We need a pantograph gas cutting machine: it follows the outline of a template and cuts the same shape out of plate, full size. Our crews repair hoppers, chutes and buckets in customers' yards and cut replacement parts by hand torch, which means hours of grinding. We build and maintain our own field gear, so I want about five of these a year for our vans. Our fitters must be able to change worn parts without cutting welds.

It should cut shapes up to 500 mm across, within 1 mm of the drawing, in plate up to 70 mm thick lying on the same table as the machine. Travel speed should be adjustable from 100 to 700 mm/min. Templates can weigh up to 7 kg. We can't bolt anything to a customer's table, so it has to stand free without tipping, wherever the torch is. It goes upright under a 900 mm van shelf, and two people lift it, so keep it under 60 kg. It works under cover, among sparks, grit and knocks. Supplies are 220 V, 50 Hz with earth, oxygen at 3 bar and acetylene at 0.5 bar, through one 6.3 mm bore hose for each gas.

This is a mid-priced tool: no luxury, but cuts that need regrinding would defeat the point. We have a general fabrication and machine shop with welding, sheet metal work, manual and CNC machining, grinding and painting. Outside firms do castings, forgings, gears, heat treatment, plating, moulding, printing and electronics. Standard parts come from the usual trade suppliers.

# The design

**What the cut asks for**

A 500 mm circle has a 1,571 mm edge, so at 100 mm/min the torch travels for 16 minutes. The guide must therefore drive itself. It must also move very easily, because the template can only give it a modest grip.

The heights share 900 mm: plate, torch, arm, tracer, template and template support. The base must stay clear of the plate, yet carry a 7 kg template far to one side.

**Choosing the layout**

| Question | Chosen | Rejected, and why |
|---|---|---|
| How the torch moves | Free two-link arm on vertical hinges | Crossed slides: 500 mm of travel each way plus carriages, with long rails above sparks and grit |
| How it follows | Driven magnetic roller on a steel template | Hand-led stylus: 16 minutes of steady hand. Pinch wheels: each template becomes a rim of even width |
| How it balances | Counterweight behind the column | Longer legs: they run under the plate |

The counterweight is about 7.5 kg at 387 mm, or 28 N·m. Without it, the machine weighs about 50 kg, and its tipping edge must move out by at least 28/(50 × 9.81) = 57 mm. That puts the feet 80 mm further out and the leg tips at about 307 mm. A 500 mm circle centred 512 mm from the column comes in to 262 mm, so the legs must end before that. Mine end at 227 mm.

The template arm could tip it too. With 7 kg at full reach it pulls with an estimated 48 N·m, and the stretched links, after their counterweight, with 29 N·m. If both stood between two legs, 1° of tilt or about 7 N pressed on the torch would lift the rear feet. So a pin holds the column in its socket with the template arm over a leg, and a 6 kg steel plate is bolted to the opposite leg, 122 mm from the column. Its top lies at 62 mm, so the raised torch passes over it.

The worst place for the torch is then stretched out between two legs. With the template the machine weighs 64 kg, and its centre of mass moves out by (48 × 0.707 + 29 − 7 × 0.707)/(64 × 9.81) = 0.092 m. The tipping edge is at 143 mm. The 51 mm between them allow about 8° of tilt, or 45 N pressed on the torch.

**Reach and height**

The links are 423 and 428 mm between axes and reach 851 mm. The 500 mm circle needs 262 to 762 mm. At the near point the elbow turns to 146°, and its stop is at 164°.

The inner link lies at 365 to 493 mm, the template at 612 to 620 mm, and the cap bolt tops out at 806 mm.

**Two hinges that hardly drag**

The inner link is a welded I-beam: two 6 mm flanges on a 5 mm web. The flanges run past the web and form the elbow's fork.

- **Shoulder:** two shielded 6909 bearings, 94 mm apart. A screw in the hub meets one of two stop pins when the link has swung 150° to either side of the template arm.
- **Elbow:** two 6804 bearings at 105 mm centres on a 20 mm pin. With all of an estimated 7 kg at the far end, each sees 7 × 9.81 × 428/105 = 280 N. The upper outer ring can slide, so the pin's screw doesn't load the balls.

Neither hinge has a motor or rubbing seals. Gravity pulls the arm round if the axes lean, so the base has four levelling screws.

**The roller drives, the magnet grips**

Three alnico magnets stand between two mild steel poles. The upper pole feeds a steel roller spindle across a 0.5 mm gap. The shaft below it is stainless, so it doesn't short the magnets.

I estimate 36 N of pull, 10 N of traction and 3 N of arm drag, all to be tested. Traction needs 10 N × 5 mm = 0.05 N·m, and the gear motor is rated at 0.4 N·m. The roller slips before the motor stalls. At 25 rpm the 10 mm roller travels π × 10 × 25 = 785 mm/min. Inside corners of a template need more than the roller's 5 mm radius. The jet runs 5 mm outside the template's edge, so a template is made smaller all round by 5 mm less half the kerf.

**Keeping the jet under the roller**

Any offset between roller and jet turns with the outer link and distorts the cut. The drop rod's seat is therefore bored after welding, with a dowel and a key fixing its direction. The tracer plate adjusts 0.75 mm each way, then is dowelled.

A 17-tooth pinion moves the torch 43 mm a turn. A sprung pad drags with about 25 N against the torch's 10 N. The tip travels from 5 to 86 mm above the table.

**Holding the template**

The template arm slides on the column by rack and handwheel: 28 mm up, and 130 mm down once the links are swung aside. Its 19 mm rod gives 100 mm of reach adjustment. Fully out, 7 kg hangs 159 mm from the nose: 10.9 N·m on the flatted section's 580 mm³ or so is 19 MPa.

With 7 kg, 13 kg × 9.81 × 15 mm asks the slip brake for 1.9 N·m, leaving out friction on the column. A brake of 1.5 N·m would hold only a small template, and a slip would drop the arm on a hand. So the four disc springs are pressed 0.31 mm each, for 600 N and about 3 N·m. Raising the arm then takes 3 + 1.9 = 4.9 N·m. That is 73 N at the rim of the 134 mm handwheel; a 94 mm one would ask for 104 N. The lock knob holds the arm against knocks.

**Materials and processes for five a year**

Nothing here repays moulds or patterns.

| Pieces | Material | Process and what it asks |
|---|---|---|
| Base, ballast, flanges, web, box and arm plates | S235 | Laser cut; flat shapes |
| Column | C45 tube | Turned, milled; slide and bearing seats ground |
| Socket, link hub, barrel, bosses, counterweight | S235 | Turned; critical seats in the weldments bored after welding |
| Outer link | S235 sheet, 2 mm | Folded and welded into a 50 × 86 mm tube, which isn't a stock size; milled |
| Arm hub, nose, poles | S235 | Milled |
| Tracer plate and frame, torch holder | Aluminium 6061-T6 | Milled; light at the arm's end |
| Roller spindle | 16MnCr5 | Turned, knurled, case-hardened; soft core for the flux |
| Pinions | C45 | Turned, hobbed |
| Control panel, hose clips | Aluminium 5052-H32 | Laser cut; clips bent |

Bought parts are the torch with its rack, tip and valves, gear motor, 12 V supply, bearings, magnets, switches, disc springs, linings and fittings.

**Hoses and wires**

Oxygen splits at a Y piece. Three hoses then run under the inner link in two clips, which squeeze them by 1.5 mm so that a tug doesn't reach the torch. Mains voltage stays in the closed, earthed tail box. The only wiring across the elbow is a 12 V lead, which hangs in a slack loop and then passes through the outer link.

**Assembly and service**

1. Weld the links and template arm, bore their seats, and paint.
2. Bolt socket and ballast to the base. Stack bearings and sleeve on the column, lower the inner link over them, stand the column in its socket with its rack slot toward the ballast, and drill and pin it there.
3. Fit the electrics and counterweight, then elbow, drop rod, tracer and torch.
4. Set the roller over the jet and dowel the tracer plate.
5. Fit rack, template arm and cap, then hoses; test for leaks and earth.

The tracer lifts off after its plug is parted and four screws are removed. The roller spindle is pinned to its shaft, so a worn one can be replaced without a new shaft. The column's pin is driven inward and drops out at the foot.

**Check against the brief**

| Target | Verdict |
|---|---|
| 500 mm shapes | Met with the post at mid-reach; a large template must be a rim on spokes to stay within 7 kg |
| Within 1 mm | Not shown. Hinge play, sag of the links and the offset left between roller and jet must be added up, then cut parts measured against the drawing |
| 70 mm plate | Clearance met: the tip rises to 86 mm. Cutting to be tested, with a larger tip than the 1.2 mm one fitted; the size that passes goes in every machine's box |
| 100 to 700 mm/min | Top speed met on rating, 785; steady running at 100 to be tested |
| 7 kg template, free-standing | Met by estimate, with 51 mm to the tipping edge: about 8° of tilt, or 45 N pressed on the torch. A tilt test must prove it with 7 kg at full reach and the torch stretched out between two legs |
| Under 900 mm | Met, 806 mm as drawn and 825 mm at most: the handwheel's rim reaches 784 + 28 = 812 mm with the arm fully up, and the levelling screws can add 13 mm |
| Under 60 kg | To be weighed on the first one: 58 kg when the pieces are added up, ballast included, which leaves only 2 kg for errors in that sum |
| 220 V, gas pressures, hoses | Voltage and hose size met by the bought units: the 12 V supply takes 85 to 264 V at 47 to 63 Hz, and the Y piece and joiner fit 6.3 mm hose. Box, panel and supply are wired to earth; earth and gas pressures to be tested, the latter for leaks, on each machine |
| Sparks, grit, knocks | Box closed, shoulder bearings shielded, roller bush wiped; elbow, exposed hoses and rack to be tested |
| Worn parts out without cutting welds | Met: bearings, bushes and roller are pressed, pinned or screwed. The shoulder's stop pins sit in retaining compound and must be drawn before its lower bearing comes off |
| Mid-priced | Not costed: bought parts, outside work and shop hours must be priced for a batch of five, and the buyer asked for a price limit |

Two safety tests come first: the tilt test, and the lift brake holding a 7 kg template with the lock knob loose. No machine should go out in a van until both are passed and the other open points in the table are settled.

design.py (build123d, millimetres) builds the pieces and their assembly, and ends with product, the parts list, where each made piece names the folder of its shop programs. Its other words: bodies: what moves as one, the first standing still; joins: how the copies of a body hold; joints: a tree, each at 0 in the pose drawn; stops: copies that meet at the end of a range; couples: gears, screws, belts and cables; cables: drawn only; order: each copy with the way it comes from, and how far; show: about six seconds of the product at work; carries: the load of its use; yearly: how many are made in a year; spec: the ratings, loads, sizes and flows of such a product; drives: what moves each axis; tools: tool points with their payload; tolerances: datums, sizes and fits that matter, by piece. Part 1 of 4:

FILE: design.py
"""Pantograph gas cutting machine: a magnetic roller drives itself round a steel template and
leads a torch on a free two-link arm along the same path."""
import math
from collections import namedtuple

from build123d import *


# ---------------------------------------------------------------- pose
LINK_ANGLE = -84            # inner link, from +x
ELBOW_ANGLE = 102           # outer link, from the inner link
ARM_ANGLE = -35.5           # template arm, from +x
ELBOW = (423, 15)           # on the inner link; offset so that the arm folds further one way
REACH = 428                 # elbow to roller and jet
SWING = 150                 # the shoulder's travel to each side of the template arm
FIT = 0.04                  # running and sliding fits, off the shaft
SLIP = 0.02                 # locating fits, off the shaft
TIGHT = 0.03                # press fits, on the shaft
SEATS = (0.02, 0.01)        # the column's lower and upper bearing seats, m5 and k5
WELD_GAP = 0.4              # a cut hole round a welded spigot
BEAD = 4                    # leg of the fillet welds that show

# ---------------------------------------------------------------- base and column
BASE_Z, BASE_T = 17, 20
FOOT_R, LEG_TIP, LEG_ROOT, FOOT_SCREW = 203, 24, 53, 50
SOCKET_Z = BASE_Z + BASE_T
SOCKET_D, SOCKET_H, SOCKET_FLANGE_D, SOCKET_FLANGE_H = 76, 123, 125, 20
SOCKET_PILOT, SOCKET_FLOOR, SOCKET_DRAIN, SOCKET_PCD = 60, 5, 40, 96
SOCKET_BOLT_Z, SOCKET_SET_Z, SOCKET_SET_ANGLE = 72, 12, 225
SOCKET_PIN_Z, COLUMN_PIN_D, COLUMN_PIN_L = 95, 8, 20                        # keeps the template arm over a leg
BALLAST_Y, BALLAST_HALF, BALLAST_T, BALLAST_ROUND = (65, 179), 135, 25, 10  # on the opposite leg, low enough for the torch to pass over
COLUMN_Z, COLUMN_TOP = SOCKET_Z + SOCKET_FLOOR, 795
COLUMN_FOOT_D, COLUMN_D, CAP_T = 48, 45, 6
COLUMN_BORE, PLUG_D, PLUG_L = 33, 34, 16                                    # thick-walled tube
RING_Z, RING_PITCH, RING_W, RING_DEPTH = 238, 7.5, 1.5, 0.6
SNAP_RING_D, SNAP_GROOVE_W = 48.4, 1.6                                      # snap ring SW 45, the template arm's lower stop

# ---------------------------------------------------------------- inner link
LINK_Z, FLANGE_T, WEB_H, WEB_T, WEB_END = 365, 6, 116, 5, 376
WEB_Z = LINK_Z + FLANGE_T
TOP_FLANGE_Z = WEB_Z + WEB_H
LINK_TOP = TOP_FLANGE_Z + FLANGE_T
FLANGE_HALF, FLANGE_TIP_HALF, LUG_R = 48, 32, 32
WEB_HOLE_D, WEB_HOLE_X, WEB_HOLE_PITCH = 74, 105, 103
HUB_D, HUB_NECK_D, HUB_NECK_PROUD = 84, 64, 3
HUB_SPIGOT_D = 78
RADIAL_D, RADIAL_W, RADIAL_RING_D = 68, 12, 52                              # ball bearing 6909
CLIP_GROOVE_D, CLIP_T, CLIP_GROOVE_W = 71, 2.5, 2.65                        # DIN 472 for a 68 bore
LOWER_BEARING_Z, UPPER_BEARING_Z = 373, 467
CLIP_TOP = LOWER_BEARING_Z - 0.8                                            # clear of the stack of bearings: the circlip only keeps the link from lifting
SLEEVE_Z, SLEEVE_D = LOWER_BEARING_Z + RADIAL_W, 56
STOP_PIN_D, STOP_PIN_L, STOP_PIN_R = 8, 16, 17
STOP_Z, STOP_ANGLE, STOP_M, STOP_L, STOP_SEAT_R, STOP_SEAT_D = 408, 45, 8, 12, 41, 15   # the hub's fixed stop screw
LOCK_Z, LOCK_ANGLE, LOCK_SHANK_D, LOCK_L = 440, 90, 22, 72
LOCK_TIP_D, LOCK_GAP, LOCK_THREAD = 9.5, 0.4, (6, 21)
LOCK_BOSS_D, LOCK_BOSS_R = 18, (34.6, 50)
LOCK_BAR_D, LOCK_BAR_L, LOCK_BAR_AT = 15, 84, 62

# ---------------------------------------------------------------- tail and counterweight
RIDGE_X, TAIL_X, TAIL_SLOPE, TAIL_SIDE_T, TAIL_END_T, TAIL_FRONT = -80, -184, 30, 3, 6, 0
TAIL_INSIDE = HUB_D / 2                                                     # the sides run onto the hub, which is the box's front wall
TAIL_HALF = TAIL_INSIDE + TAIL_SIDE_T
TAIL_END_TOP = LINK_TOP - (RIDGE_X - TAIL_X) * math.tan(math.radians(TAIL_SLOPE))
PANEL_L, PANEL_T, PANEL_SCREW_S, PANEL_SCREW_Y = 120, 2, (9, 109.3), 35
PANEL_BAR_W, PANEL_BAR_T = 12, 6
GASKET_T, GASKET_GAP, GASKET_W = 2, 1.4, 8                                  # as cut, as squeezed, and its width at the sides
SPEED_AT, DIRECTION_AT, POWER_AT, FUSE_AT = (-62, -20), (-88, -20), (-80, 22), (-45, 22)
DIAL_R, DIAL_TICKS, DIAL_SWEEP = (11, 15), 11, 300
SIDE_PLUG_AT, SIDE_PLUG_D, SIDE_PLUG_M = (-18, 427), 10, 6
GROMMET_AT, GROMMET_HOLE, LEAD_D = (-38, 478), 7, 4
LEAD_CLIP_X, LEAD_Y, LEAD_Z = (90, 220, 345), 14, TOP_FLANGE_Z - 3          # under the top flange
ELBOW_PLUG_X, BOX_PLUG_AT, MOTOR_PLUG_Z = 305, (-90, 462), 408              # the motor lead's three plugs
GLAND_AT, EARTH_AT = (-160, 398), (-120, 436)
SUPPLY_X, SUPPLY_SIZE, SUPPLY_PITCH = -78, (62.5, 51, 28), 39
BOARD_AT, BOARD_SIZE, BOARD_PITCH, BOARD_T, BOARD_POST = (-65, 451), (46, 54), (36, 44), 1.6, 10
WEIGHT_Z, WEIGHT_D, WEIGHT_L, WEIGHT_X = 403, 106, 112, -331
WEIGHT_BOSS_D, WEIGHT_BOSS_L, WEIGHT_ROD_D = 40, 62, 24
WEIGHT_BOLT_AT, WEIGHT_BOLT_ANGLE = 30, 28
WEIGHT_GROOVE_D, WEIGHT_GROOVE_W = 18, 10                                   # the weight's bolt bears in it
STUD_M, STUD_L, STUD_RELIEF, BOSS_PILOT_D = 16, 26, 4, 26                   # the rod's end and the bosses' pilots
HOSE_D, HOSE_PITCH, HOSE_CLIP_X = 13, 14.5, (-164, 229)
HOSE_SQUEEZE = 1.5                                                          # the clips clamp the hoses to the flange, so that no pull reaches the torch
HOSE_CLIP_W, HOSE_CLIP_T, HOSE_CLIP_IN, HOSE_CLIP_DEPTH, HOSE_CLIP_HALF, HOSE_CLIP_SCREW = 22, 1.5, 46, HOSE_D - HOSE_SQUEEZE, 39, 33

# ---------------------------------------------------------------- elbow and outer link
ELBOW_CAP_D, ELBOW_CAP_T = 48, 9
PIN_D, PIN_NECK_D, ELBOW_BEARING_D, ELBOW_BEARING_W, ELBOW_WASHER_T = 20, 24, 32, 7, 2   # ball bearing 6804
ELBOW_SPACER_D, BARREL_BORE, SPACER_COLLAR, WASHER_SINK = 23.5, 29, (4, 9), 1.5
ELBOW_FLOAT = 1.2                                                           # room under the upper bearing's outer ring
BARREL_D, BARREL_WAIST_D, BARREL_WAIST = 42, 35, (21, 97)
BARREL_Z, BARREL_L = WEB_Z + ELBOW_WASHER_T, WEB_H - 2 * ELBOW_WASHER_T
TUBE_Z, TUBE_W, TUBE_H, TUBE_WALL, TUBE_R, TUBE_X, TUBE_CAP_T = 389, 50, 86, 2, 4, (-31, 384), 3
NUT_PLATE_X, NUT_PLATE_W, NUT_PLATE_T = (306, 381), 40, 6                   # inside the tube, takes the tracer's screws
TUBE_ENTRY_Z, TUBE_WIRE_Y, TUBE_WIRE_Z = 440, 12, 460                       # where the motor lead enters and leaves the tube
DROP_X, DROP_D, DROP_BOSS_D, DROP_BOSS_L, DROP_END_Z = 365, 27, 40, 23, 154
DROP_SEAT, DROP_DOWEL_R, DROP_ACCESS_D = 14, 9.5, 14.5                      # the rod's seat in its boss, its dowel, and the way to its screw
KEY_W, KEY_L, KEY_SEAT, KEY_WAY = 6, 36, 3.5, 2.8                           # parallel key DIN 6885 A between rod and holder

# ---------------------------------------------------------------- tracer
PLATE_Z, PLATE_T, PLATE_W, PLATE_X = TUBE_Z + TUBE_H, 12, 50, (-126, 21)    # x from the roller
PLATE_SCREWS = [(x, y) for x in (-112, -68) for y in (-14, 14)]
PLATE_DOWELS = [(-117, 0), (-78, 0)]
FRAME_Z, FRAME_H, FRAME_T, FRAME_X = PLATE_Z + PLATE_T, 112, 12, -50
FRAME_SCREW_Y, FRAME_DOWEL_Y = 5.6, 21
POLE_X, POLE_HALF, POLE_T, POLE_Z = (FRAME_X + FRAME_T, 17), 22, 14, 490
POLE_SCREW_Y, POLE_GAP = 13, 0.5
MAGNET_W, MAGNET_H, MAGNET_T = 44, 66, 6
REBATE_W, REBATE_H = MAGNET_T + 0.1, 1.5                                    # round each pole; it backs the magnets behind their strips
UPPER_POLE_Z = POLE_Z + POLE_T + MAGNET_H
STRIP_H, STRIP_T, STRIP_PITCH = 16, 1.5, 22
SIDE_MAGNET_X = POLE_X[0] + 2 + MAGNET_W / 2
ROLLER_D, ROLLER_TOP, KNURL_L = 10, 622, 14
SPINDLE_Z, SPINDLE_D, JOURNAL_D, TONGUE_W, TONGUE_L = 472, 14, 12, 4, 6
SPINDLE_JOINT_Z, SPIGOT_D, SPIGOT_L, SPINDLE_FLOAT = 564, 8, 16, 1
BUSH_D, BUSH_L, BUSH_FLANGE_D, BUSH_FLANGE_T, WIPER_T = 16, 8, 20, 2, 3
COLLAR_D, COLLAR_H = 45, 24
COLLAR_PILOT_D, COLLAR_PILOT_H, COLLAR_WALL, COLLAR_PCD = 30, 2, (6, 9), 36
MOTOR_D, MOTOR_L, GEARHEAD_L = 25, 56, 25
MOTOR_BOSS_D, MOTOR_PCD, MOTOR_SHAFT_D, MOTOR_SHAFT_L, MOTOR_FLAT_R = 7, 17, 4, 12, 1.5   # face of a 25GA-370 gear motor
DOG_D, DOG_Z, DOG_BODY_L, DOG_L, DOG_SET_AT, DOG_TONGUE = 10, 460.5, 10, 17, 4.5, 3.8
COLLAR_Z = PLATE_Z - COLLAR_H
MOTOR_Z = COLLAR_Z + COLLAR_WALL[0]

# ---------------------------------------------------------------- torch and holder
HOLDER_Z, HOLDER_H, HOLDER_HALF, HOLDER_NOSE, HOLDER_CORNER = 152, 58, 23, 26, 14
HOLDER_BULGE_X, HOLDER_BULGE_Y, HOLDER_BOLT_Z, HOLDER_ROUND = -24, 37, 33, 3
HOLDER_ROD_X = DROP_X - REACH
TORCH_D, TORCH_Z, TIP_Z, TORCH_HEAD_ANGLE = 28, 120, 71, -40
SIDE_VALVE_Z, SIDE_SEAT, TOP_SEAT, SIDE_INLET, TOP_INLET_Z, INLET_L, VALVE_L = 191, 12, 208, 17, 215, 48, 46
TORCH_RACK_Z, TORCH_STOP_Z, TORCH_STOP_HEAD = (9, 164), (14, 159), 5.5      # the torch's own rack and its stop screws, from the barrel's end
TORCH_TRAVEL = (HOLDER_Z + HOLDER_H - TORCH_Z - TORCH_STOP_Z[1] + TORCH_STOP_HEAD / 2, HOLDER_Z - TORCH_Z - TORCH_STOP_Z[0] - TORCH_STOP_HEAD / 2)
TORCH_MODULE, TORCH_TEETH, TORCH_RACK_W, TORCH_RACK_Y = 0.8, 17, 6, (13, 18.5)
TORCH_PINION_Y = TORCH_RACK_Y[1] - TORCH_MODULE + TORCH_MODULE * TORCH_TEETH / 2
TORCH_PINION_Z = HOLDER_Z + HOLDER_H / 2
TORCH_RACK_SCREWS, TORCH_RACK_ENDS = ([TORCH_Z + z - TORCH_PINION_Z for z in pair] for pair in (TORCH_STOP_Z, TORCH_RACK_Z))
TORCH_PINION_W, TORCH_JOURNAL_D, TORCH_STUB_D, TORCH_KEEP_X = 10, 16, 8, 19.5
KNOB_D, KNOB_T, KNOB_X, KNOB_HUB_D, KNOB_HUB_L, KNOB_PIN_X = 45, 9, 27, 14, 23, 38
# A pad is sprung on the barrel with 67 N; its drag of about 25 N holds the 10 N torch while the lock screw is eased
DRAG_ANGLE, DRAG_Z, DRAG_PAD_D, DRAG_PAD_L, DRAG_M = 135, 44, 8.3, 7, 10
DRAG_WIRE, DRAG_SPRING_D, DRAG_COILS, DRAG_FREE, DRAG_FITTED = 1.2, 8, 5, 17, 12

# ---------------------------------------------------------------- template arm
ARM_HUB_Z, ARM_HUB_H, ARM_HUB_D = 667, 100, 76
ARM_RIB_X, ARM_RIB_HALF, GEARBOX_X, GEARBOX_HALF, ARM_HUB_CORNER = -47, 13, -64, 22, 11
LIFT_Z, LIFT_TRAVEL = ARM_HUB_Z + ARM_HUB_H / 2, (-130, COLUMN_TOP - ARM_HUB_Z - ARM_HUB_H)
SNAP_RING_Z = ARM_HUB_Z + LIFT_TRAVEL[0] - RING_W
LIFT_MODULE, LIFT_TEETH, LIFT_RACK_W, LIFT_RACK_R, LIFT_PINION_W = 1.5, 20, 12, (20.5, 28), 14
LIFT_RACK_Z, LIFT_RACK_SCREW = (552, 792), 8                                # let into the back of the column
LIFT_X = -(LIFT_RACK_R[1] - LIFT_MODULE + LIFT_MODULE * LIFT_TEETH / 2)
LIFT_SHAFT_D, LIFT_POCKET_D, LIFT_BUSH_D, LIFT_BOSS_D, LIFT_PLAY = 12, 34, 36, 30, 0.3
FLAT_DEPTH, LOCK_SCREW_D = 2, 8                                             # the lock knob, and flats that the lock screws run on
# Slip brake on the pinion: disc springs press two linings on the hub's far wall with 600 N. That gives 3 N m against the 1.9 N m of the arm with a 7 kg template
LINING_D, LINING_T, BRAKE_SEAT_D, BRAKE_SEAT_Y, BRAKE_PLATE_T, BRAKE_M = 26, 1.5, 28, 21, 3, 10
DISC_D, DISC_BORE, DISC_T, DISC_FREE, DISC_FITTED, DISCS = 20, 10.2, 0.8, 1.35, 1.04, 4   # disc springs DIN 2093 B 20, in series
GIB_X, GIB_Z, GIB_SEAT_D, GIB_M, GIB_L = -25.5, 32, 8, 6, 16                # two brass-tipped screws take the play out of the hub's keyway
WHEEL_D, WHEEL_RIM_D, WHEEL_RIM_Z, WHEEL_RIM_R, WHEEL_WEB_Z = 134, 118, (11, 27), 3, (14, 22)
WHEEL_HUB_D, WHEEL_HUB_L, WHEEL_Y, WHEEL_SET_AT, SPOKES, SPOKE_ANGLE = 26, 24, -46, 5, 4, 20
ARM_HALF, ARM_T, ARM_ROOT_Z, ARM_TIP_Z, ARM_END, NOSE_L = 23, 2, (676, 757), (667, 714), 403, 50
ARM_INSIDE = ARM_HALF - ARM_T
ARM_ROOT = math.sqrt((ARM_HUB_D / 2) ** 2 - ARM_INSIDE ** 2)
ROD_Z, ROD_D, ROD_X, ROD_LOCK_X, ROD_TRAVEL = 690, 19, (300, 482), 378, (-50, 50)
POST_X, POST_D, POST_STUD, POST_TOP, POST_THREAD = 512, 25, 12, 732, 30
BLOCK_X, BLOCK_HALF, BLOCK_Z, BLOCK_SET_X = (457, 532), 22, (665, 706), 470
TEMPLATE_Z, TEMPLATE_T, TEMPLATE_L, TEMPLATE_W = 612, 8, 198, 82

X, Y, Z = Vector(1, 0, 0), Vector(0, 1, 0), Vector(0, 0, 1)
ON_FLOOR = (Align.CENTER, Align.CENTER, Align.MIN)
PITCH = {3: 0.5, 4: 0.7, 5: 0.8, 6: 1, 8: 1.25, 10: 1.5, 12: 1.75, 14: 2, 16: 2}
TAP_DRILL = {3: 2.5, 4: 3.3, 5: 4.2, 6: 5, 8: 6.8, 10: 8.5, 12: 10.2, 14: 12, 16: 14}
CLEAR = {3: 3.4, 4: 4.5, 5: 5.5, 6: 6.6, 8: 9, 12: 13}


# ================================================================ features that many pieces share
def polar(r, angle, z=0):
    return Vector(r * math.cos(math.radians(angle)), r * math.sin(math.radians(angle)), z)


def stepped(z, *steps, edge=0.5, bore=False):
    """Outline (r, z) of a shaft or bore from z upward. A step is (diameter, end) or (diameter, end, chamfer); outer edges are chamfered."""
    points, side = [], 1 if bore else -1
    for k, (d, end, *own) in enumerate(steps):
        r, c = d / 2, own[0] if own else edge
        low, high = (c and (n in (-1, len(steps)) or side * (steps[n][0] - d) > 2 * c + 0.1) for n in (k - 1, k + 1))
        points += [(r + side * c, z), (r, z + c)] if low else [(r, z)]
        points += [(r, end - c), (r + side * c, end)] if high else [(r, end)]
        z = end
    return points


def section(outside, inside=None):
    """The half section of a round piece about z."""
    inside = inside or [(0, outside[0][1]), (0, outside[-1][1])]
    points = [*outside, *reversed(inside)]
    points = [p for p, q in zip(points, points[1:] + points[:1]) if p != q]
    return Face(Wire.make_polygon([(r, 0, z) for r, z in points]))


Drilled = namedtuple("Drilled", "at along d depth tap tap_depth ream sink cbore", defaults=(None,) * 5)


def tapped(at, along, m, depth, through=False, **more):
    """A threaded hole. A blind one is drilled three pitches deeper than its thread."""
    return Drilled(Vector(at), along, TAP_DRILL[m], depth if through else depth + 3 * PITCH[m], m, depth, **more)


def reamed(at, along, d, depth):
    return Drilled(Vector(at), along, round(d - (0.3 if d > 8 else 0.2), 1), depth, ream=d)


def cleared(at, along, m, depth, **more):
    return Drilled(Vector(at), along, CLEAR[m], depth, **more)


def drill(holes):
    """Cuts the holes from the part that is being built."""
    for h in holes:
        r = (h.tap or h.ream or h.d) / 2
        wall = [(r, 0), (r, -(h.tap_depth or h.depth))]
        if h.tap and h.depth > h.tap_depth:
            wall += [(h.d / 2, -h.tap_depth), (h.d / 2, -h.depth)]
        if h.cbore:
            wall[:1] = [(h.cbore[0] / 2, 0), (h.cbore[0] / 2, -h.cbore[1]), (r, -h.cbore[1])]
        if h.sink:
            wall[:1] = [(h.sink / 2, 0), (r, r - h.sink / 2)]
        tool = Solid.revolve(section(wall, [(0, 0), (0, -h.depth - 0.3 * h.d)]), 360, Axis.Z)
        add(tool.moved(Location(Plane(h.at, z_dir=-h.along))), mode=Mode.SUBTRACT)


def gear_outline(module, teeth, backlash):
    """A spur gear of 20 degrees, with a tooth on +x."""
    pitch_r, angle = module * teeth / 2, math.radians(20)
    base_r, root_r, tip_r = pitch_r * math.cos(angle), pitch_r - 1.25 * module, pitch_r + module
    involute = lambda a: math.tan(a) - a
    half = lambda r: math.degrees((math.pi * module / 2 - backlash) / (2 * pitch_r) + involute(angle) - involute(math.acos(min(base_r / r, 1))))
    radii, edges = [base_r + (tip_r - base_r) * (k / 5) ** 1.5 for k in range(6)], []
    for k in range(teeth):
        mid, step = 360 * k / teeth, 360 / teeth
        rise, fall = ([polar(r, mid + side * half(r)) for r in radii] for side in (-1, 1))
        foot = [polar(root_r, mid + a) for a in (-half(base_r), half(base_r), step / 2, step - half(base_r))]
        edges += [Edge.make_line(foot[0], rise[0]), Edge.make_spline(rise), Edge.make_three_point_arc(rise[-1], polar(tip_r, mid), fall[-1]),
                  Edge.make_spline(fall[::-1]), Edge.make_line(fall[0], foot[1]), Edge.make_three_point_arc(*foot[1:])]
    return Face(Wire(edges))


def rack_outline(module, back, tip, ends, gaps):
    """A rack along z with its teeth toward +x and a gap on z = 0; gaps: the numbers of the first and the last."""
    flank, quarter = math.tan(math.radians(20)), math.pi * module / 4
    top, root = quarter + module * flank, quarter - 1.25 * module * flank
    teeth = [(x, 4 * quarter * k + z) for k in range(gaps[0], gaps[1] + 1)
             for x, z in ((tip, -top), (tip - 2.25 * module, -root), (tip - 2.25 * module, root), (tip, top))]
    return Face(Wire.make_polygon([(x, 0, z) for x, z in [(back, ends[0]), (tip, ends[0]), *teeth, (tip, ends[1]), (back, ends[1])]]))


def corners_near(sketch, *points):
    return [sketch.vertices().sort_by_distance(Vector(p))[0] for p in points]


# ================================================================ base and column
SOCKET_SCREWS = [polar(SOCKET_PCD / 2, 90 * k) for k in range(4)]
FEET = [polar(FOOT_R, 90 * k) for k in range(4)]
BALLAST_SCREWS = [Vector(x, y, 0) for x in (-22, 22) for y in (90, 150)]
BALLAST_HOLES = [tapped(p, Z, 8, 12.5) for p in BALLAST_SCREWS]
BASE_HOLES = [*(tapped(p + Z * BASE_T, -Z, 14, BASE_T, True) for p in FEET), *(cleared(p + Z * BASE_T, -Z, 8, BASE_T) for p in [*SOCKET_SCREWS, *BALLAST_SCREWS])]


def base_outline():
    with BuildSketch() as s:
        with BuildLine():
            lean = math.degrees(math.atan2(LEG_ROOT, FOOT_R - LEG_ROOT) - math.asin(LEG_TIP / math.hypot(FOOT_R - LEG_ROOT, LEG_ROOT)))
            for k, foot in enumerate(FEET):
                tip = [foot + polar(LEG_TIP, 90 * k + a) for a in (lean - 90, 0, 90 - lean)]
                roots = [polar(LEG_ROOT * math.sqrt(2), 90 * k + a) for a in (-45, 45)]
                Line(roots[0], tip[0])
                ThreePointArc(*tip)
                Line(tip[2], roots[1])
        make_face()
        fillet(s.vertices().sort_by_distance((0, 0, 0))[:4], 12)
        Circle((SOCKET_PILOT + WELD_GAP) / 2, mode=Mode.SUBTRACT)
    return s.sketch


def make_base():
    with BuildPart() as p:
        extrude(base_outline(), BASE_T, dir=Z)
        drill(BASE_HOLES)
    return p.part


def make_ballast():
    with BuildPart() as p:
        with BuildSketch():
            with Locations((0, sum(BALLAST_Y) / 2)):
                RectangleRounded(2 * BALLAST_HALF, BALLAST_Y[1] - BALLAST_Y[0], BALLAST_ROUND)
        extrude(amount=BALLAST_T)
        drill(BALLAST_HOLES)
    return p.part


SOCKET_OUT = [*stepped(-6, (SOCKET_PILOT, 0), (SOCKET_FLANGE_D - 7, 4), (SOCKET_FLANGE_D, SOCKET_FLANGE_H), edge=1),
              (SOCKET_D / 2 + 5, SOCKET_FLANGE_H), (SOCKET_D / 2, SOCKET_FLANGE_H + 5), (SOCKET_D / 2, SOCKET_H - 1), (SOCKET_D / 2 - 1, SOCKET_H)]
SOCKET_IN = stepped(-6, (SOCKET_DRAIN, SOCKET_FLOOR, 0), (COLUMN_FOOT_D, SOCKET_H, 1), bore=True)
SOCKET_HOLES = [*(tapped(p, Z, 8, 12.5) for p in SOCKET_SCREWS),
                tapped((-SOCKET_D / 2, 0, SOCKET_BOLT_Z), X, 8, 16, True),
                Drilled(Vector(SOCKET_D / 2, 0, SOCKET_PIN_Z), -X, COLUMN_PIN_D, (SOCKET_D - COLUMN_FOOT_D) / 2 + 1),
                tapped(polar(SOCKET_FLANGE_D / 2, SOCKET_SET_ANGLE, SOCKET_SET_Z), -polar(1, SOCKET_SET_ANGLE), 8, 40, True, cbore=(8.5, 20))]


def make_socket():
    with BuildPart() as p:
        revolve(section(SOCKET_OUT, SOCKET_IN), Axis.Z)
        drill(SOCKET_HOLES)
    return p.part


# The column's x points along the template arm: rack at the back, a flat for the lock screw on +y.
COLUMN_L = COLUMN_TOP - COLUMN_Z
# The bearing seats are short, with a relief between. The lower bearing is warmed to 80 C, so that it passes the lighter upper seat freely.
COLUMN_SHOULDER, COLUMN_RELIEF_D = LOWER_BEARING_Z - COLUMN_Z, COLUMN_D - 0.2
COLUMN_GROUND = [(COLUMN_D + SEATS[0], COLUMN_SHOULDER + RADIAL_W + 2), (COLUMN_RELIEF_D, UPPER_BEARING_Z - 2 - COLUMN_Z),
                 (COLUMN_D + SEATS[1], UPPER_BEARING_Z + RADIAL_W - COLUMN_Z), (COLUMN_D - FIT, COLUMN_L)]
COLUMN_OUT = stepped(0, (COLUMN_FOOT_D - FIT, COLUMN_SHOULDER, 0.3), *COLUMN_GROUND, edge=1)
COLUMN_RINGS = {(COLUMN_FOOT_D, RING_W): [RING_Z - COLUMN_Z + k * RING_PITCH for k in range(3)], (COLUMN_D, SNAP_GROOVE_W): [SNAP_RING_Z - COLUMN_Z]}
COLUMN_SLOT, COLUMN_SLOT_R = (LIFT_RACK_Z[0] - COLUMN_Z - LIFT_RACK_W / 2, COLUMN_L), 4   # the rack is also the arm's key, and is fitted to this slot
COLUMN_FLAT = [LIFT_Z - COLUMN_Z + t + math.copysign(LOCK_SCREW_D / 2 + 2, t) for t in LIFT_TRAVEL]
LIFT_RACK_SCREWS = (LIFT_RACK_Z[0] + LIFT_RACK_SCREW, LIFT_RACK_Z[1] - LIFT_RACK_SCREW - 8)
LOCK_TIP_R = SLEEVE_D / 2 + LOCK_GAP
STOP_CORNER = (STOP_M / 2, STOP_SEAT_R - STOP_L + 0.6)                      # the edge of the stop screw's tip that meets the stop pins
STOP_CLEARS = math.degrees(math.atan2(*STOP_CORNER) + math.asin(STOP_PIN_D / 2 / math.hypot(*STOP_CORNER)))
STOP_ANGLES = [STOP_ANGLE + side * (SWING + STOP_CLEARS) for side in (1, -1)]
COLUMN_HOLES = [*(tapped((-LIFT_RACK_R[0], 0, z - COLUMN_Z), X, 4, 5, True) for z in LIFT_RACK_SCREWS),
                Drilled(Vector(0, COLUMN_FOOT_D / 2, SOCKET_Z + SOCKET_PIN_Z - COLUMN_Z), -Y, COLUMN_PIN_D, (COLUMN_FOOT_D - COLUMN_BORE) / 2 + 1),
                *(reamed(polar(COLUMN_D / 2, a, STOP_Z - COLUMN_Z), -polar(1, a), STOP_PIN_D, (COLUMN_D - COLUMN_BORE) / 2 + 1) for a in STOP_ANGLES)]
COLUMN_IN = stepped(0, (COLUMN_BORE, COLUMN_L - PLUG_L, 0), (PLUG_D, COLUMN_L), bore=True)
PLUG_H = PLUG_L - 1                                                         # glued in with the cap bolted tight to it, so that it lies flush
PLUG_OUT, PLUG_HOLE = stepped(0, (PLUG_D - FIT, PLUG_H), edge=0.8), tapped((0, 0, PLUG_H), -Z, 8, PLUG_H, True)


def make_column():
    with BuildPart() as p:
        revolve(section(COLUMN_OUT, COLUMN_IN), Axis.Z)
        for (d, width), heights in COLUMN_RINGS.items():
            with BuildSketch(Plane.XZ):
                with Locations([(d / 2 - RING_DEPTH, z) for z in heights]):
                    Rectangle(2 * RING_DEPTH, width, align=Align.MIN)
            revolve(axis=Axis.Z, mode=Mode.SUBTRACT)
        with BuildSketch(Plane.YZ.offset(-LIFT_RACK_R[0])):
            with Locations((0, COLUMN_SLOT[0])):
                RectangleRounded(LIFT_RACK_W, COLUMN_L - COLUMN_SLOT[0] + 10, COLUMN_SLOT_R, align=(Align.CENTER, Align.MIN))
        extrude(amount=-10, mode=Mode.SUBTRACT)
        with Locations((0, COLUMN_D / 2 - FLAT_DEPTH, COLUMN_FLAT[0])):
            Box(COLUMN_D, 10, COLUMN_FLAT[1] - COLUMN_FLAT[0], align=(Align.CENTER, Align.MIN, Align.MIN), mode=Mode.SUBTRACT)
        drill(COLUMN_HOLES)
    return p.part


def make_column_plug():
    with BuildPart() as p:
        revolve(section(PLUG_OUT), Axis.Z)
        drill([PLUG_HOLE])
    return p.part


CAP_OUT, CAP_IN = stepped(0, (COLUMN_FOOT_D, CAP_T)), stepped(0, (CLEAR[8], CAP_T), edge=0)


def make_column_cap():
    with BuildPart() as p:
        revolve(section(CAP_OUT, CAP_IN), Axis.Z)
    return p.part


LIFT_RACK_ENDS = [z - LIFT_Z for z in LIFT_RACK_Z]
LIFT_RACK_GAPS = (-31, 10)
LIFT_RACK_HOLES = [cleared((LIFT_RACK_R[1], 0, z - LIFT_Z), -X, 4, LIFT_RACK_R[1] - LIFT_RACK_R[0], cbore=(8, 4.5)) for z in LIFT_RACK_SCREWS]


def make_column_rack():
    with BuildPart() as p:
        extrude(rack_outline(LIFT_MODULE, *LIFT_RACK_R, LIFT_RACK_ENDS, LIFT_RACK_GAPS), LIFT_RACK_W / 2, both=True)
        drill(LIFT_RACK_HOLES)
    return p.part


# ================================================================ shoulder
# The link hangs on the upper bearing, whose inner ring stands on the sleeve, the lower inner ring and the column's shoulder. The lower outer ring floats.
# The hub's x points at its stop screw.
HUB_L = LINK_TOP + HUB_NECK_PROUD - LINK_Z
HUB_FLOOR = UPPER_BEARING_Z + RADIAL_W - LINK_Z
HUB_OUT = stepped(0, (HUB_SPIGOT_D, FLANGE_T), (HUB_D, FLANGE_T + WEB_H), (HUB_NECK_D, HUB_L))
HUB_RELIEF, HUB_RELIEF_D = (22, HUB_FLOOR - 20), RADIAL_D + 0.4               # between the two seats
HUB_IN = stepped(0, (RADIAL_D, HUB_FLOOR, 1), (RADIAL_D - 7, HUB_FLOOR + 1.5, 0), (COLUMN_D + 1, HUB_L, 0), bore=True)
HUB_GROOVE = (CLIP_TOP - LINK_Z - CLIP_GROOVE_W, CLIP_TOP - LINK_Z)
HUB_LOCK_HOLE = Drilled(polar(HUB_D / 2, LOCK_ANGLE - STOP_ANGLE, LOCK_Z - LINK_Z), -polar(1, LOCK_ANGLE - STOP_ANGLE), LOCK_BOSS_D + 0.2, 10)
HUB_STOP_HOLE = tapped((STOP_SEAT_R, 0, STOP_Z - LINK_Z), -X, STOP_M, 8, True)


def make_shoulder_hub():
    with BuildPart() as p:
        revolve(section(HUB_OUT, HUB_IN), Axis.Z)
        for d, (start, end) in ((CLIP_GROOVE_D, HUB_GROOVE), (HUB_RELIEF_D, HUB_RELIEF)):
            with Locations((0, 0, start)):
                Cylinder(d / 2, end - start, align=ON_FLOOR, mode=Mode.SUBTRACT)
        with Locations(Plane(HUB_STOP_HOLE.at, z_dir=X)):
            Cylinder(STOP_SEAT_D / 2, HUB_D / 2 - STOP_SEAT_R + 1, align=ON_FLOOR, mode=Mode.SUBTRACT)
        drill([HUB_LOCK_HOLE, HUB_STOP_HOLE])
    return p.part


SLEEVE_L = UPPER_BEARING_Z - SLEEVE_Z
SLEEVE_OUT = stepped(0, (RADIAL_RING_D - 0.5, 3), (SLEEVE_D, SLEEVE_L - 3), (RADIAL_RING_D - 0.5, SLEEVE_L))
SLEEVE_IN = stepped(0, (COLUMN_D + 0.2, SLEEVE_L), bore=True)
SLEEVE_HOLES = [reamed(polar(SLEEVE_D / 2, a, STOP_Z - SLEEVE_Z), -polar(1, a), STOP_PIN_D, 7) for a in STOP_ANGLES]   # the sleeve backs the pins close to their load


def make_shoulder_sleeve():
    with BuildPart() as p:
        revolve(section(SLEEVE_OUT, SLEEVE_IN), Axis.Z)
        drill(SLEEVE_HOLES)
    return p.part


LOCK_RELIEF_D = 9.4
LOCK_OUT = stepped(0, (LOCK_TIP_D, LOCK_THREAD[0]), (12, LOCK_THREAD[1], 1), (LOCK_RELIEF_D, LOCK_THREAD[1] + 4), (LOCK_SHANK_D, LOCK_L, 1))
LOCK_HOLES = [reamed((LOCK_SHANK_D / 2, 0, LOCK_BAR_AT), -X, LOCK_BAR_D, LOCK_SHANK_D)]
LOCK_BAR_OUT = stepped(-LOCK_BAR_L / 2, (LOCK_BAR_D + TIGHT, LOCK_BAR_L / 2), edge=2)
LOCK_BOSS_OUT = stepped(LOCK_BOSS_R[0], (LOCK_BOSS_D, HUB_D / 2), (LOCK_SHANK_D, LOCK_BOSS_R[1]))
LOCK_BOSS_HOLE = tapped((0, 0, LOCK_BOSS_R[0]), Z, 12, LOCK_BOSS_R[1] - LOCK_BOSS_R[0], True)


def make_lock_boss():
    with BuildPart() as p:
        revolve(section(LOCK_BOSS_OUT), Axis.Z)
        drill([LOCK_BOSS_HOLE])
    return p.part


def make_lock_screw():
    with BuildPart() as p:
        revolve(section(LOCK_OUT), Axis.Z)
        drill(LOCK_HOLES)
    return p.part


def make_lock_bar():
    with BuildPart() as p:
        revolve(section(LOCK_BAR_OUT), Axis.Z)
    return p.part


# ================================================================ inner link and tail
def flange_outline(rear, hub_hole):
    tip = ELBOW[0] + LUG_R - 2
    with BuildSketch() as s:
        Polygon((rear, -FLANGE_HALF), (0, -FLANGE_HALF), (tip, -FLANGE_TIP_HALF), (tip, ELBOW[1]), (ELBOW[0], FLANGE_TIP_HALF), (0, FLANGE_HALF), (rear, FLANGE_HALF), align=None)
        fillet(corners_near(s, (tip, -FLANGE_TIP_HALF)), 24)
        with Locations(ELBOW):
            Circle(LUG_R)
        fillet(corners_near(s, (ELBOW[0] - LUG_R, FLANGE_TIP_HALF)), 20)
        Circle((hub_hole + WELD_GAP) / 2, mode=Mode.SUBTRACT)
    return s.sketch


HOSE_CLIP_SCREWS = [(x, side * HOSE_CLIP_SCREW) for x in HOSE_CLIP_X for side in (-1, 1)]
SUPPLY_SCREWS = [(SUPPLY_X + side * SUPPLY_PITCH / 2, 0) for side in (-1, 1)]
TOP_FLANGE_PIVOT = reamed((*ELBOW, FLANGE_T), -Z, PIN_NECK_D, FLANGE_T)._replace(sink=PIN_NECK_D + 1)
WASHER_SEAT_D = ELBOW_SPACER_D + 0.1
BOTTOM_FLANGE_PIVOT = reamed((*ELBOW, FLANGE_T), -Z, PIN_D, FLANGE_T)
BOTTOM_FLANGE_HOLES = [*(tapped(p, Z, 4, FLANGE_T, True) for p in HOSE_CLIP_SCREWS), *(cleared(p, Z, 3, FLANGE_T, sink=6.8) for p in SUPPLY_SCREWS)]


def make_top_flange():
    with BuildPart() as p:
        extrude(flange_outline(RIDGE_X, HUB_NECK_D), FLANGE_T, dir=Z)
        drill([TOP_FLANGE_PIVOT])
    return p.part


def make_bottom_flange():
    with BuildPart() as p:
        extrude(flange_outline(TAIL_X, HUB_SPIGOT_D), FLANGE_T, dir=Z)
        with Locations((*ELBOW, FLANGE_T - WASHER_SINK)):
            Cylinder(WASHER_SEAT_D / 2, WASHER_SINK, align=ON_FLOOR, mode=Mode.SUBTRACT)
        drill([BOTTOM_FLANGE_PIVOT, *BOTTOM_FLANGE_HOLES])
    return p.part


def make_web():
    with BuildPart() as p:
        with BuildSketch():
            with Locations((HUB_D / 2, 0)):
                Rectangle(WEB_END - HUB_D / 2, WEB_H, align=Align.MIN)
            with Locations([(WEB_HOLE_X + k * WEB_HOLE_PITCH, WEB_H / 2) for k in range(3)]):
                Circle(WEB_HOLE_D / 2, mode=Mode.SUBTRACT)
        extrude(amount=WEB_T)
    return p.part


BOARD_HOLES = [(i * BOARD_PITCH[0] / 2, j * BOARD_PITCH[1] / 2) for i in (-1, 1) for j in (-1, 1)]


POST_HOLES = [cleared((BOARD_AT[0] + x, BOARD_AT[1] + z - WEB_Z, TAIL_SIDE_T), -Z, 3, TAIL_SIDE_T, sink=6.8) for x, z in BOARD_HOLES]
SIDE_PLUG_HOLE = tapped((SIDE_PLUG_AT[0], SIDE_PLUG_AT[1] - WEB_Z, TAIL_SIDE_T), -Z, SIDE_PLUG_M, TAIL_SIDE_T, True)


def tail_outline(*holes):
    """A side of the control box; holes are (x, height, diameter)."""
    with BuildSketch() as s:
        Polygon((TAIL_X, 0), (TAIL_FRONT, 0), (TAIL_FRONT, WEB_H), (RIDGE_X, WEB_H), (RIDGE_X, LINK_TOP - WEB_Z), (TAIL_X, TAIL_END_TOP - WEB_Z), align=None)
        for x, z, d in holes:
            with Locations((x, z - WEB_Z)):
                Circle(d / 2, mode=Mode.SUBTRACT)
    return s.sketch


def make_tail_board_side():
    with BuildPart() as p:
        extrude(tail_outline(), TAIL_SIDE_T, dir=Z)
        drill([*POST_HOLES, SIDE_PLUG_HOLE])
    return p.part


def make_tail_cord_side():
    with BuildPart() as p:
        extrude(tail_outline((*GLAND_AT, 16.4), (*EARTH_AT, CLEAR[4]), (*GROMMET_AT, GROMMET_HOLE), (0, LOCK_Z, LOCK_SHANK_D + WELD_GAP)), TAIL_SIDE_T, dir=Z)
    return p.part


def make_tail_end():
    with BuildPart() as p:
        with BuildSketch():
            Rectangle(2 * TAIL_INSIDE, math.floor(TAIL_END_TOP) - WEB_Z, align=(Align.CENTER, Align.MIN))
            with Locations((0, WEIGHT_Z - WEB_Z)):
                Circle((BOSS_PILOT_D + WELD_GAP) / 2, mode=Mode.SUBTRACT)
        extrude(amount=TAIL_END_T)
    return p.part


PANEL_BAR_HOLES = [tapped((0, side * PANEL_SCREW_Y, 0), -Z, 4, PANEL_BAR_T, True) for side in (-1, 1)]
PANEL_SCREWS = [(-s, side * PANEL_SCREW_Y) for s in PANEL_SCREW_S for side in (-1, 1)]
PANEL_EARTH_AT = (-32, -20)
DIAL_ANGLES = [DIAL_SWEEP * (k / (DIAL_TICKS - 1) - 0.5) for k in range(DIAL_TICKS)]


def make_panel_bar():
    with BuildPart() as p:
        Box(PANEL_BAR_W, 2 * TAIL_INSIDE, PANEL_BAR_T, align=(Align.CENTER, Align.CENTER, Align.MAX))
        drill(PANEL_BAR_HOLES)
    return p.part


def make_control_panel():
    with BuildPart() as p:
        with BuildSketch():
            RectangleRounded(PANEL_L, 2 * TAIL_HALF, 2, align=(Align.MAX, Align.CENTER))
            for places, d in (([*PANEL_SCREWS, PANEL_EARTH_AT], CLEAR[4]), ([DIRECTION_AT, POWER_AT], 6.4), ([SPEED_AT], 7.4), ([FUSE_AT], 12.4)):
                with Locations(places):
                    Circle(d / 2, mode=Mode.SUBTRACT)
        extrude(amount=PANEL_T)
        with BuildSketch(Plane.XY.offset(PANEL_T)):
            with Locations([Pos(*SPEED_AT) * Rot(0, 0, a) * Pos(sum(DIAL_R) / 2, 0) for a in DIAL_ANGLES]):
                Rectangle(DIAL_R[1] - DIAL_R[0], 0.2)
        extrude(amount=-0.3, mode=Mode.SUBTRACT)
    return p.part


def make_panel_gasket():
    with BuildPart() as p:
        with BuildSketch():
            RectangleRounded(PANEL_L, 2 * TAIL_HALF, 2, align=(Align.MAX, Align.CENTER))
            with Locations((-sum(PANEL_SCREW_S) / 2, 0)):
                RectangleRounded(PANEL_SCREW_S[1] - PANEL_SCREW_S[0] - PANEL_BAR_W, 2 * (TAIL_HALF - GASKET_W), 3, mode=Mode.SUBTRACT)
            with Locations(PANEL_SCREWS):
                Circle(CLEAR[4] / 2, mode=Mode.SUBTRACT)
        extrude(amount=GASKET_T)
    return p.part


def make_speed_board():
    with BuildPart() as p:
        with BuildSketch():
            Rectangle(*BOARD_SIZE)
            with Locations(BOARD_HOLES):
                Circle(1.6, mode=Mode.SUBTRACT)
        extrude(amount=BOARD_T)
    return p.part


def make_hose_clip():
    t, half, low = HOSE_CLIP_T, HOSE_CLIP_IN / 2, -HOSE_CLIP_DEPTH
    with BuildPart() as p:
        with BuildSketch(Plane.YZ) as s:
            Polygon((0, low - t), (half + t, low - t), (half + t, -t), (HOSE_CLIP_HALF, -t), (HOSE_CLIP_HALF, 0), (half, 0), (half, low), (0, low), align=None)
            fillet(corners_near(s, (half, low), (half + t, -t)), t)
            fillet(corners_near(s, (half + t, low - t), (half, 0)), 2 * t)
            mirror(about=Plane.YZ)
        extrude(amount=HOSE_CLIP_W / 2, both=True)
        with Locations([(0, side * HOSE_CLIP_SCREW) for side in (-1, 1)]):
            Hole(CLEAR[4] / 2)
    return p.part


WEIGHT_BOSS_OUT = stepped(-TAIL_END_T + 1, (BOSS_PILOT_D, 0), (WEIGHT_BOSS_D, WEIGHT_BOSS_L))
WEIGHT_BOSS_HOLE = tapped((0, 0, WEIGHT_BOSS_L), -Z, STUD_M, STUD_L + 4)
WEIGHT_ROD_X = TAIL_X - WEIGHT_BOSS_L
WEIGHT_ROD_L = WEIGHT_ROD_X - WEIGHT_X + 70
WEIGHT_GROOVE = [WEIGHT_ROD_X - WEIGHT_X + WEIGHT_BOLT_AT + side * WEIGHT_GROOVE_W / 2 for side in (-1, 1)]
WEIGHT_ROD_OUT = stepped(-STUD_L, (STUD_M, -STUD_RELIEF, 1.4), (STUD_M - 3, 0), (WEIGHT_ROD_D, WEIGHT_GROOVE[0], 0), (WEIGHT_GROOVE_D, WEIGHT_GROOVE[1]),
                         (WEIGHT_ROD_D, WEIGHT_GROOVE[1] + 1, 0), (WEIGHT_ROD_D, WEIGHT_ROD_L, 1))
TOMMY_D, TOMMY_FROM_END = 6, 10                                             # a cross hole to tighten the rod by
WEIGHT_ROD_HOLES = [Drilled(Vector(WEIGHT_ROD_D / 2, 0, WEIGHT_ROD_L - TOMMY_FROM_END), -X, TOMMY_D, WEIGHT_ROD_D)]
WEIGHT_OUT = stepped(0, (WEIGHT_D, WEIGHT_L), edge=1.5)
WEIGHT_BORE = Drilled(Vector(0, 0, 0), Z, WEIGHT_ROD_D + 0.5, 76)           # blind
WEIGHT_HOLES = [tapped((WEIGHT_D / 2, 0, WEIGHT_BOLT_AT), -X, 8, (WEIGHT_D - WEIGHT_ROD_D) / 2 + 2, True, cbore=(CLEAR[8], 24))]


def make_weight_boss():
    with BuildPart() as p:
        revolve(section(WEIGHT_BOSS_OUT), Axis.Z)
        drill([WEIGHT_BOSS_HOLE])
    return p.part


def make_weight_rod():
    with BuildPart() as p:
        revolve(section(WEIGHT_ROD_OUT), Axis.Z)
        drill(WEIGHT_ROD_HOLES)
    return p.part


def make_counterweight():
    with BuildPart() as p:
        revolve(section(WEIGHT_OUT), Axis.Z)
        drill([WEIGHT_BORE, *WEIGHT_HOLES])
    return p.part


# ================================================================ elbow and outer link
# The cap's screw draws the pin's neck down on the inner rings, spacer and washer; the top flange only steadies it.
# The lower bearing locates the link and carries its weight. The upper outer ring slides in a deeper seat, so the screw's force never passes the balls.
PIN_Z = LINK_Z + 0.5
PIN_NECK, PIN_HEAD = BARREL_Z + BARREL_L - PIN_Z, LINK_TOP + 0.5 - PIN_Z
PIN_OUT = stepped(0, (PIN_D - SLIP, PIN_NECK, 1), (PIN_NECK_D - SLIP, PIN_HEAD), (ELBOW_CAP_D, PIN_HEAD + ELBOW_CAP_T))
PIN_END_HOLE = tapped((0, 0, 0), Z, 8, 14)
PIN_HOLES = [Drilled(Vector(side * 16, 0, PIN_HEAD + ELBOW_CAP_T), -Z, 5, 4) for side in (-1, 1)]   # for a pin spanner
ELBOW_CAP_OUT = stepped(0, (ELBOW_CAP_D, ELBOW_CAP_T))
ELBOW_CAP_HOLE = cleared((0, 0, ELBOW_CAP_T), -Z, 8, ELBOW_CAP_T, sink=18)
SPACER_L = BARREL_L - 2 * ELBOW_BEARING_W
SPACER_WAIST = (SPACER_COLLAR[1], SPACER_L - SPACER_COLLAR[1])
SPACER_COLLAR_D = BARREL_BORE - 0.5                                         # two collars keep the spacer in line for the pin
SPACER_OUT = stepped(0, (ELBOW_SPACER_D, SPACER_COLLAR[0]), (SPACER_COLLAR_D, SPACER_WAIST[0]), (ELBOW_SPACER_D, SPACER_WAIST[1]),
                     (SPACER_COLLAR_D, SPACER_L - SPACER_COLLAR[0]), (ELBOW_SPACER_D, SPACER_L), edge=0.3)
SPACER_IN = stepped(0, (PIN_D + 0.5, SPACER_L), edge=0.3, bore=True)
WASHER_OUT = stepped(-WASHER_SINK, (ELBOW_SPACER_D, ELBOW_WASHER_T), edge=0.3)
WASHER_IN = stepped(-WASHER_SINK, (PIN_D + 0.5, ELBOW_WASHER_T), edge=0)
BARREL_OUT = stepped(0, (BARREL_D, BARREL_WAIST[0]), (BARREL_WAIST_D, BARREL_WAIST[1]), (BARREL_D, BARREL_L))
BARREL_SEATS = [(ELBOW_BEARING_D - 0.01, ELBOW_BEARING_W), (ELBOW_BEARING_D, ELBOW_BEARING_W + ELBOW_FLOAT)]   # diameter and depth: M7 below, H7 above
BARREL_IN = stepped(0, BARREL_SEATS[0], (BARREL_BORE, BARREL_L - BARREL_SEATS[1][1], 0), (BARREL_SEATS[1][0], BARREL_L), bore=True)

def make_elbow_pin():
    with BuildPart() as p:
        revolve(section(PIN_OUT), Axis.Z)
        drill([PIN_END_HOLE, *PIN_HOLES])
    return p.part


def make_elbow_cap():
    with BuildPart() as p:
        revolve(section(ELBOW_CAP_OUT), Axis.Z)
        drill([ELBOW_CAP_HOLE])
    return p.part


def make_elbow_spacer():
    with BuildPart() as p:
        revolve(section(SPACER_OUT, SPACER_IN), Axis.Z)
    return p.part


def make_elbow_washer():
    with BuildPart() as p:
        revolve(section(WASHER_OUT, WASHER_IN), Axis.Z)
    return p.part


def make_elbow_barrel():
    with BuildPart() as p:
        revolve(section(BARREL_OUT, BARREL_IN), Axis.Z)
    return p.part


TUBE_HOLES = [*(cleared((REACH + x, y, TUBE_H / 2), -Z, 5, TUBE_WALL) for x, y in PLATE_SCREWS), Drilled(Vector(DROP_X, 0, TUBE_H / 2), -Z, DROP_ACCESS_D, TUBE_WALL)]
TUBE_DOWEL_HOLES = [reamed((REACH + x, y, TUBE_H / 2), -Z, 4, TUBE_WALL) for x, y in PLATE_DOWELS]
NUT_PLATE_HOLES = [*(tapped((REACH + x, y, 0), -Z, 5, NUT_PLATE_T, True) for x, y in PLATE_SCREWS), *(reamed((REACH + x, y, 0), -Z, 4, NUT_PLATE_T) for x, y in PLATE_DOWELS),
                   Drilled(Vector(DROP_X, 0, 0), -Z, DROP_ACCESS_D, NUT_PLATE_T)]


def make_outer_link():
    with BuildPart() as p:
        with BuildSketch(Plane.YZ.offset(TUBE_X[0])):
            RectangleRounded(TUBE_W, TUBE_H, TUBE_R)
            RectangleRounded(TUBE_W - 2 * TUBE_WALL, TUBE_H - 2 * TUBE_WALL, TUBE_R - TUBE_WALL, mode=Mode.SUBTRACT)
        extrude(amount=TUBE_X[1] - TUBE_X[0])
        Hole((BARREL_D + 0.2) / 2)
        with Locations((DROP_X, 0, -TUBE_H / 2)):
            Hole((BOSS_PILOT_D + 0.2) / 2, TUBE_WALL + 1)
        drill([*TUBE_HOLES, *TUBE_DOWEL_HOLES])
    return p.part


def make_nut_plate():
    with BuildPart() as p:
        with Locations((NUT_PLATE_X[0], 0, 0)):
            Box(NUT_PLATE_X[1] - NUT_PLATE_X[0], NUT_PLATE_W, NUT_PLATE_T, align=(Align.MIN, Align.CENTER, Align.MAX))
        drill(NUT_PLATE_HOLES)
    return p.part


def make_link_end():
    with BuildPart() as p:
        with BuildSketch():
            RectangleRounded(TUBE_W, TUBE_H, TUBE_R)
            with Locations((TUBE_WIRE_Y, TUBE_WIRE_Z - TUBE_Z - TUBE_H / 2)):
                Circle(GROMMET_HOLE / 2, mode=Mode.SUBTRACT)
        extrude(amount=TUBE_CAP_T)
    return p.part


# The jet's place is machined, not set: the boss's seat is bored after welding, parallel to the elbow; a dowel clocks the rod, and a key the holder.
DROP_PILOT_L, DROP_FLOOR = 6, DROP_BOSS_L - DROP_SEAT
DROP_BOSS_OUT = stepped(-DROP_PILOT_L, (BOSS_PILOT_D, 0), (DROP_BOSS_D, DROP_BOSS_L))
DROP_BOSS_IN = stepped(-DROP_PILOT_L, (CLEAR[8], DROP_FLOOR, 0), (DROP_D, DROP_BOSS_L), bore=True)
DROP_BOSS_DOWEL = reamed((DROP_DOWEL_R, 0, DROP_FLOOR), -Z, 4, DROP_FLOOR + DROP_PILOT_L)
DROP_Z = TUBE_Z - DROP_FLOOR
DROP_L = DROP_Z - DROP_END_Z
DROP_OUT = stepped(0, (DROP_D - SLIP, DROP_L), edge=0.8)
DROP_END_HOLE, DROP_DOWEL = tapped((0, 0, 0), Z, 8, 17), reamed((DROP_DOWEL_R, 0, 0), Z, 4, 9)
DROP_BORE = Drilled(Vector(0, 0, DROP_L), -Z, 16, 160)                      # lightens the arm's tip
KEY_AT = Vector(DROP_D / 2 - KEY_SEAT, 0, DROP_Z - HOLDER_Z - HOLDER_H / 2)
KEY_SEAT_W = KEY_W - TIGHT                                                  # P9
DROP_POCKET_AT, DROP_POCKET_D = Vector(3 - DROP_D / 2, 0, DROP_Z - HOLDER_Z - HOLDER_BOLT_Z), 6.5   # the holder hangs on its bolt's end in this pocket


def make_rod_boss():
    with BuildPart() as p:
        revolve(section(DROP_BOSS_OUT, DROP_BOSS_IN), Axis.Z)
        drill([DROP_BOSS_DOWEL])
    return p.part


def key_outline(width):
    with BuildSketch(Plane(KEY_AT, x_dir=Z, z_dir=X)) as s:
        SlotCenterToCenter(KEY_L - KEY_W, width)
    return s.sketch


def make_drop_rod():
    with BuildPart() as p:
        revolve(section(DROP_OUT), Axis.Z)
        extrude(key_outline(KEY_SEAT_W), KEY_W, dir=X, mode=Mode.SUBTRACT)
        with Locations(Plane(DROP_POCKET_AT, z_dir=-X)):
            Cylinder(DROP_POCKET_D / 2, DROP_D / 2, align=ON_FLOOR, mode=Mode.SUBTRACT)
        drill([DROP_BORE, DROP_END_HOLE, DROP_DOWEL])
    return p.part


# ================================================================ tracer
POST_MID = FRAME_X + FRAME_T / 2
COLLAR_SCREWS = [polar(COLLAR_PCD / 2, 60 + 120 * k) for k in range(3)]
HEAD_M5 = (10, 5.4)
# The plate's screw holes are wide, to set the roller over the jet. Its two dowels are then reamed through into the link and keep that setting.
PLATE_TOP_HOLES = [*(cleared((x, y, PLATE_T), -Z, 5, PLATE_T, cbore=HEAD_M5)._replace(d=6.5) for x, y in PLATE_SCREWS), *(reamed((x, y, PLATE_T), -Z, 4, PLATE_T) for x, y in PLATE_DOWELS)]
PLATE_UNDER_HOLES = [reamed((0, 0, 0), Z, BUSH_D, PLATE_T), *(tapped(p, Z, 3, PLATE_T, True) for p in COLLAR_SCREWS),
                     *(cleared((POST_MID, side * FRAME_SCREW_Y, 0), Z, 5, PLATE_T, cbore=HEAD_M5) for side in (-1, 1)),
                     *(reamed((POST_MID, side * FRAME_DOWEL_Y, 0), Z, 4, PLATE_T) for side in (-1, 1))]


def plate_outline():
    with BuildSketch() as s:
        with Locations((sum(PLATE_X) / 2, 0)):
            RectangleRounded(PLATE_X[1] - PLATE_X[0], PLATE_W, 1)
    return s.sketch


def make_tracer_plate():
    with BuildPart() as p:
        extrude(plate_outline(), PLATE_T)
        Cylinder(COLLAR_PILOT_D / 2, COLLAR_PILOT_H + 0.5, align=ON_FLOOR, mode=Mode.SUBTRACT)
        drill([*PLATE_TOP_HOLES, *PLATE_UNDER_HOLES])
    return p.part


POLE_MIDS = [z + POLE_T / 2 for z in (POLE_Z, UPPER_POLE_Z)]
FRAME_HOLES = [reamed((0, 0, FRAME_H), -Z, BUSH_D, FRAME_T),
               *(tapped((POST_MID, side * FRAME_SCREW_Y, 0), Z, 5, 11.5) for side in (-1, 1)),
               *(reamed((POST_MID, side * FRAME_DOWEL_Y, 0), Z, 4, 8) for side in (-1, 1))]
POLE_SCREWS = [(side * POLE_SCREW_Y, z - FRAME_Z) for side in (-1, 1) for z in (POLE_MIDS[0] + 3, POLE_MIDS[1] - 3)]
FRAME_HOLES += [cleared((FRAME_X, y, z), X, 4, FRAME_T, cbore=(8, 4.4)) for y, z in POLE_SCREWS]


def frame_outline():
    with BuildSketch(Plane.XZ) as s:
        under = FRAME_H - FRAME_T
        Polygon((FRAME_X, 0), (POLE_X[0], 0), (POLE_X[0], under), (PLATE_X[1], under), (PLATE_X[1], FRAME_H), (FRAME_X, FRAME_H), align=None)
    return s.sketch


def make_tracer_frame():
    with BuildPart() as p:
        extrude(frame_outline(), PLATE_W / 2, both=True)
        drill(FRAME_HOLES)
    return p.part


# Three magnets stand between two like poles, all north up. The upper pole hands their flux to the short steel roller spindle; it returns from the
# template through the air to the lower pole. The shaft that runs between the magnets is non-magnetic, so nothing shorts them.
# About 0.09 mWb passes the roller: it clings with some 36 N and pulls the arm with about 10 N.
MAGNET_PLACES = [Pos(SIDE_MAGNET_X, -POLE_HALF), Pos(POLE_X[1], 0) * Rot(0, 0, 90), Pos(SIDE_MAGNET_X, POLE_HALF) * Rot(0, 0, 180)]
STRIP_SCREWS = [place * Pos(side * STRIP_PITCH / 2, 0) for place in MAGNET_PLACES for side in (-1, 1)]
# A pole's z = 0 is the face on which the magnets stand.
POLE_HOLES = [Drilled(Vector(0, 0, REBATE_H), -Z, SPINDLE_D + 2 * POLE_GAP, POLE_T + REBATE_H),
              *(tapped((POLE_X[0], side * POLE_SCREW_Y, 3 - POLE_T / 2), X, 4, 6) for side in (-1, 1)),
              *(tapped(s.position - Z * POLE_T / 2, Plane(s).y_dir, 3, 5.5) for s in STRIP_SCREWS)]


def pole_outline(inset=0):
    with BuildSketch() as s:
        with Locations((sum(POLE_X) / 2, 0)):
            RectangleRounded(POLE_X[1] - POLE_X[0] - 2 * inset, 2 * (POLE_HALF - inset), 0.5)
    return s.sketch


def make_pole():
    with BuildPart() as p:
        extrude(pole_outline(), -POLE_T)
        extrude(pole_outline(REBATE_W), REBATE_H)
        drill(POLE_HOLES)
    return p.part


def make_magnet_strip():
    with BuildPart() as p:
        with BuildSketch():
            with Locations((0, (STRIP_H - POLE_T) / 2)):
                RectangleRounded(MAGNET_W, STRIP_H, 1)
            with GridLocations(STRIP_PITCH, 0, 2, 1):
                Circle(CLEAR[3] / 2, mode=Mode.SUBTRACT)
        extrude(amount=STRIP_T)
    return p.part


# Roller spindle and shaft are pinned together, so that a worn roller can be changed. Both have z = 0 at their joint.
FRAME_TOP = FRAME_Z + FRAME_H
SHAFT_END, SHAFT_SHOULDER = SPINDLE_Z - SPINDLE_JOINT_Z, FRAME_Z + BUSH_FLANGE_T - SPINDLE_JOINT_Z
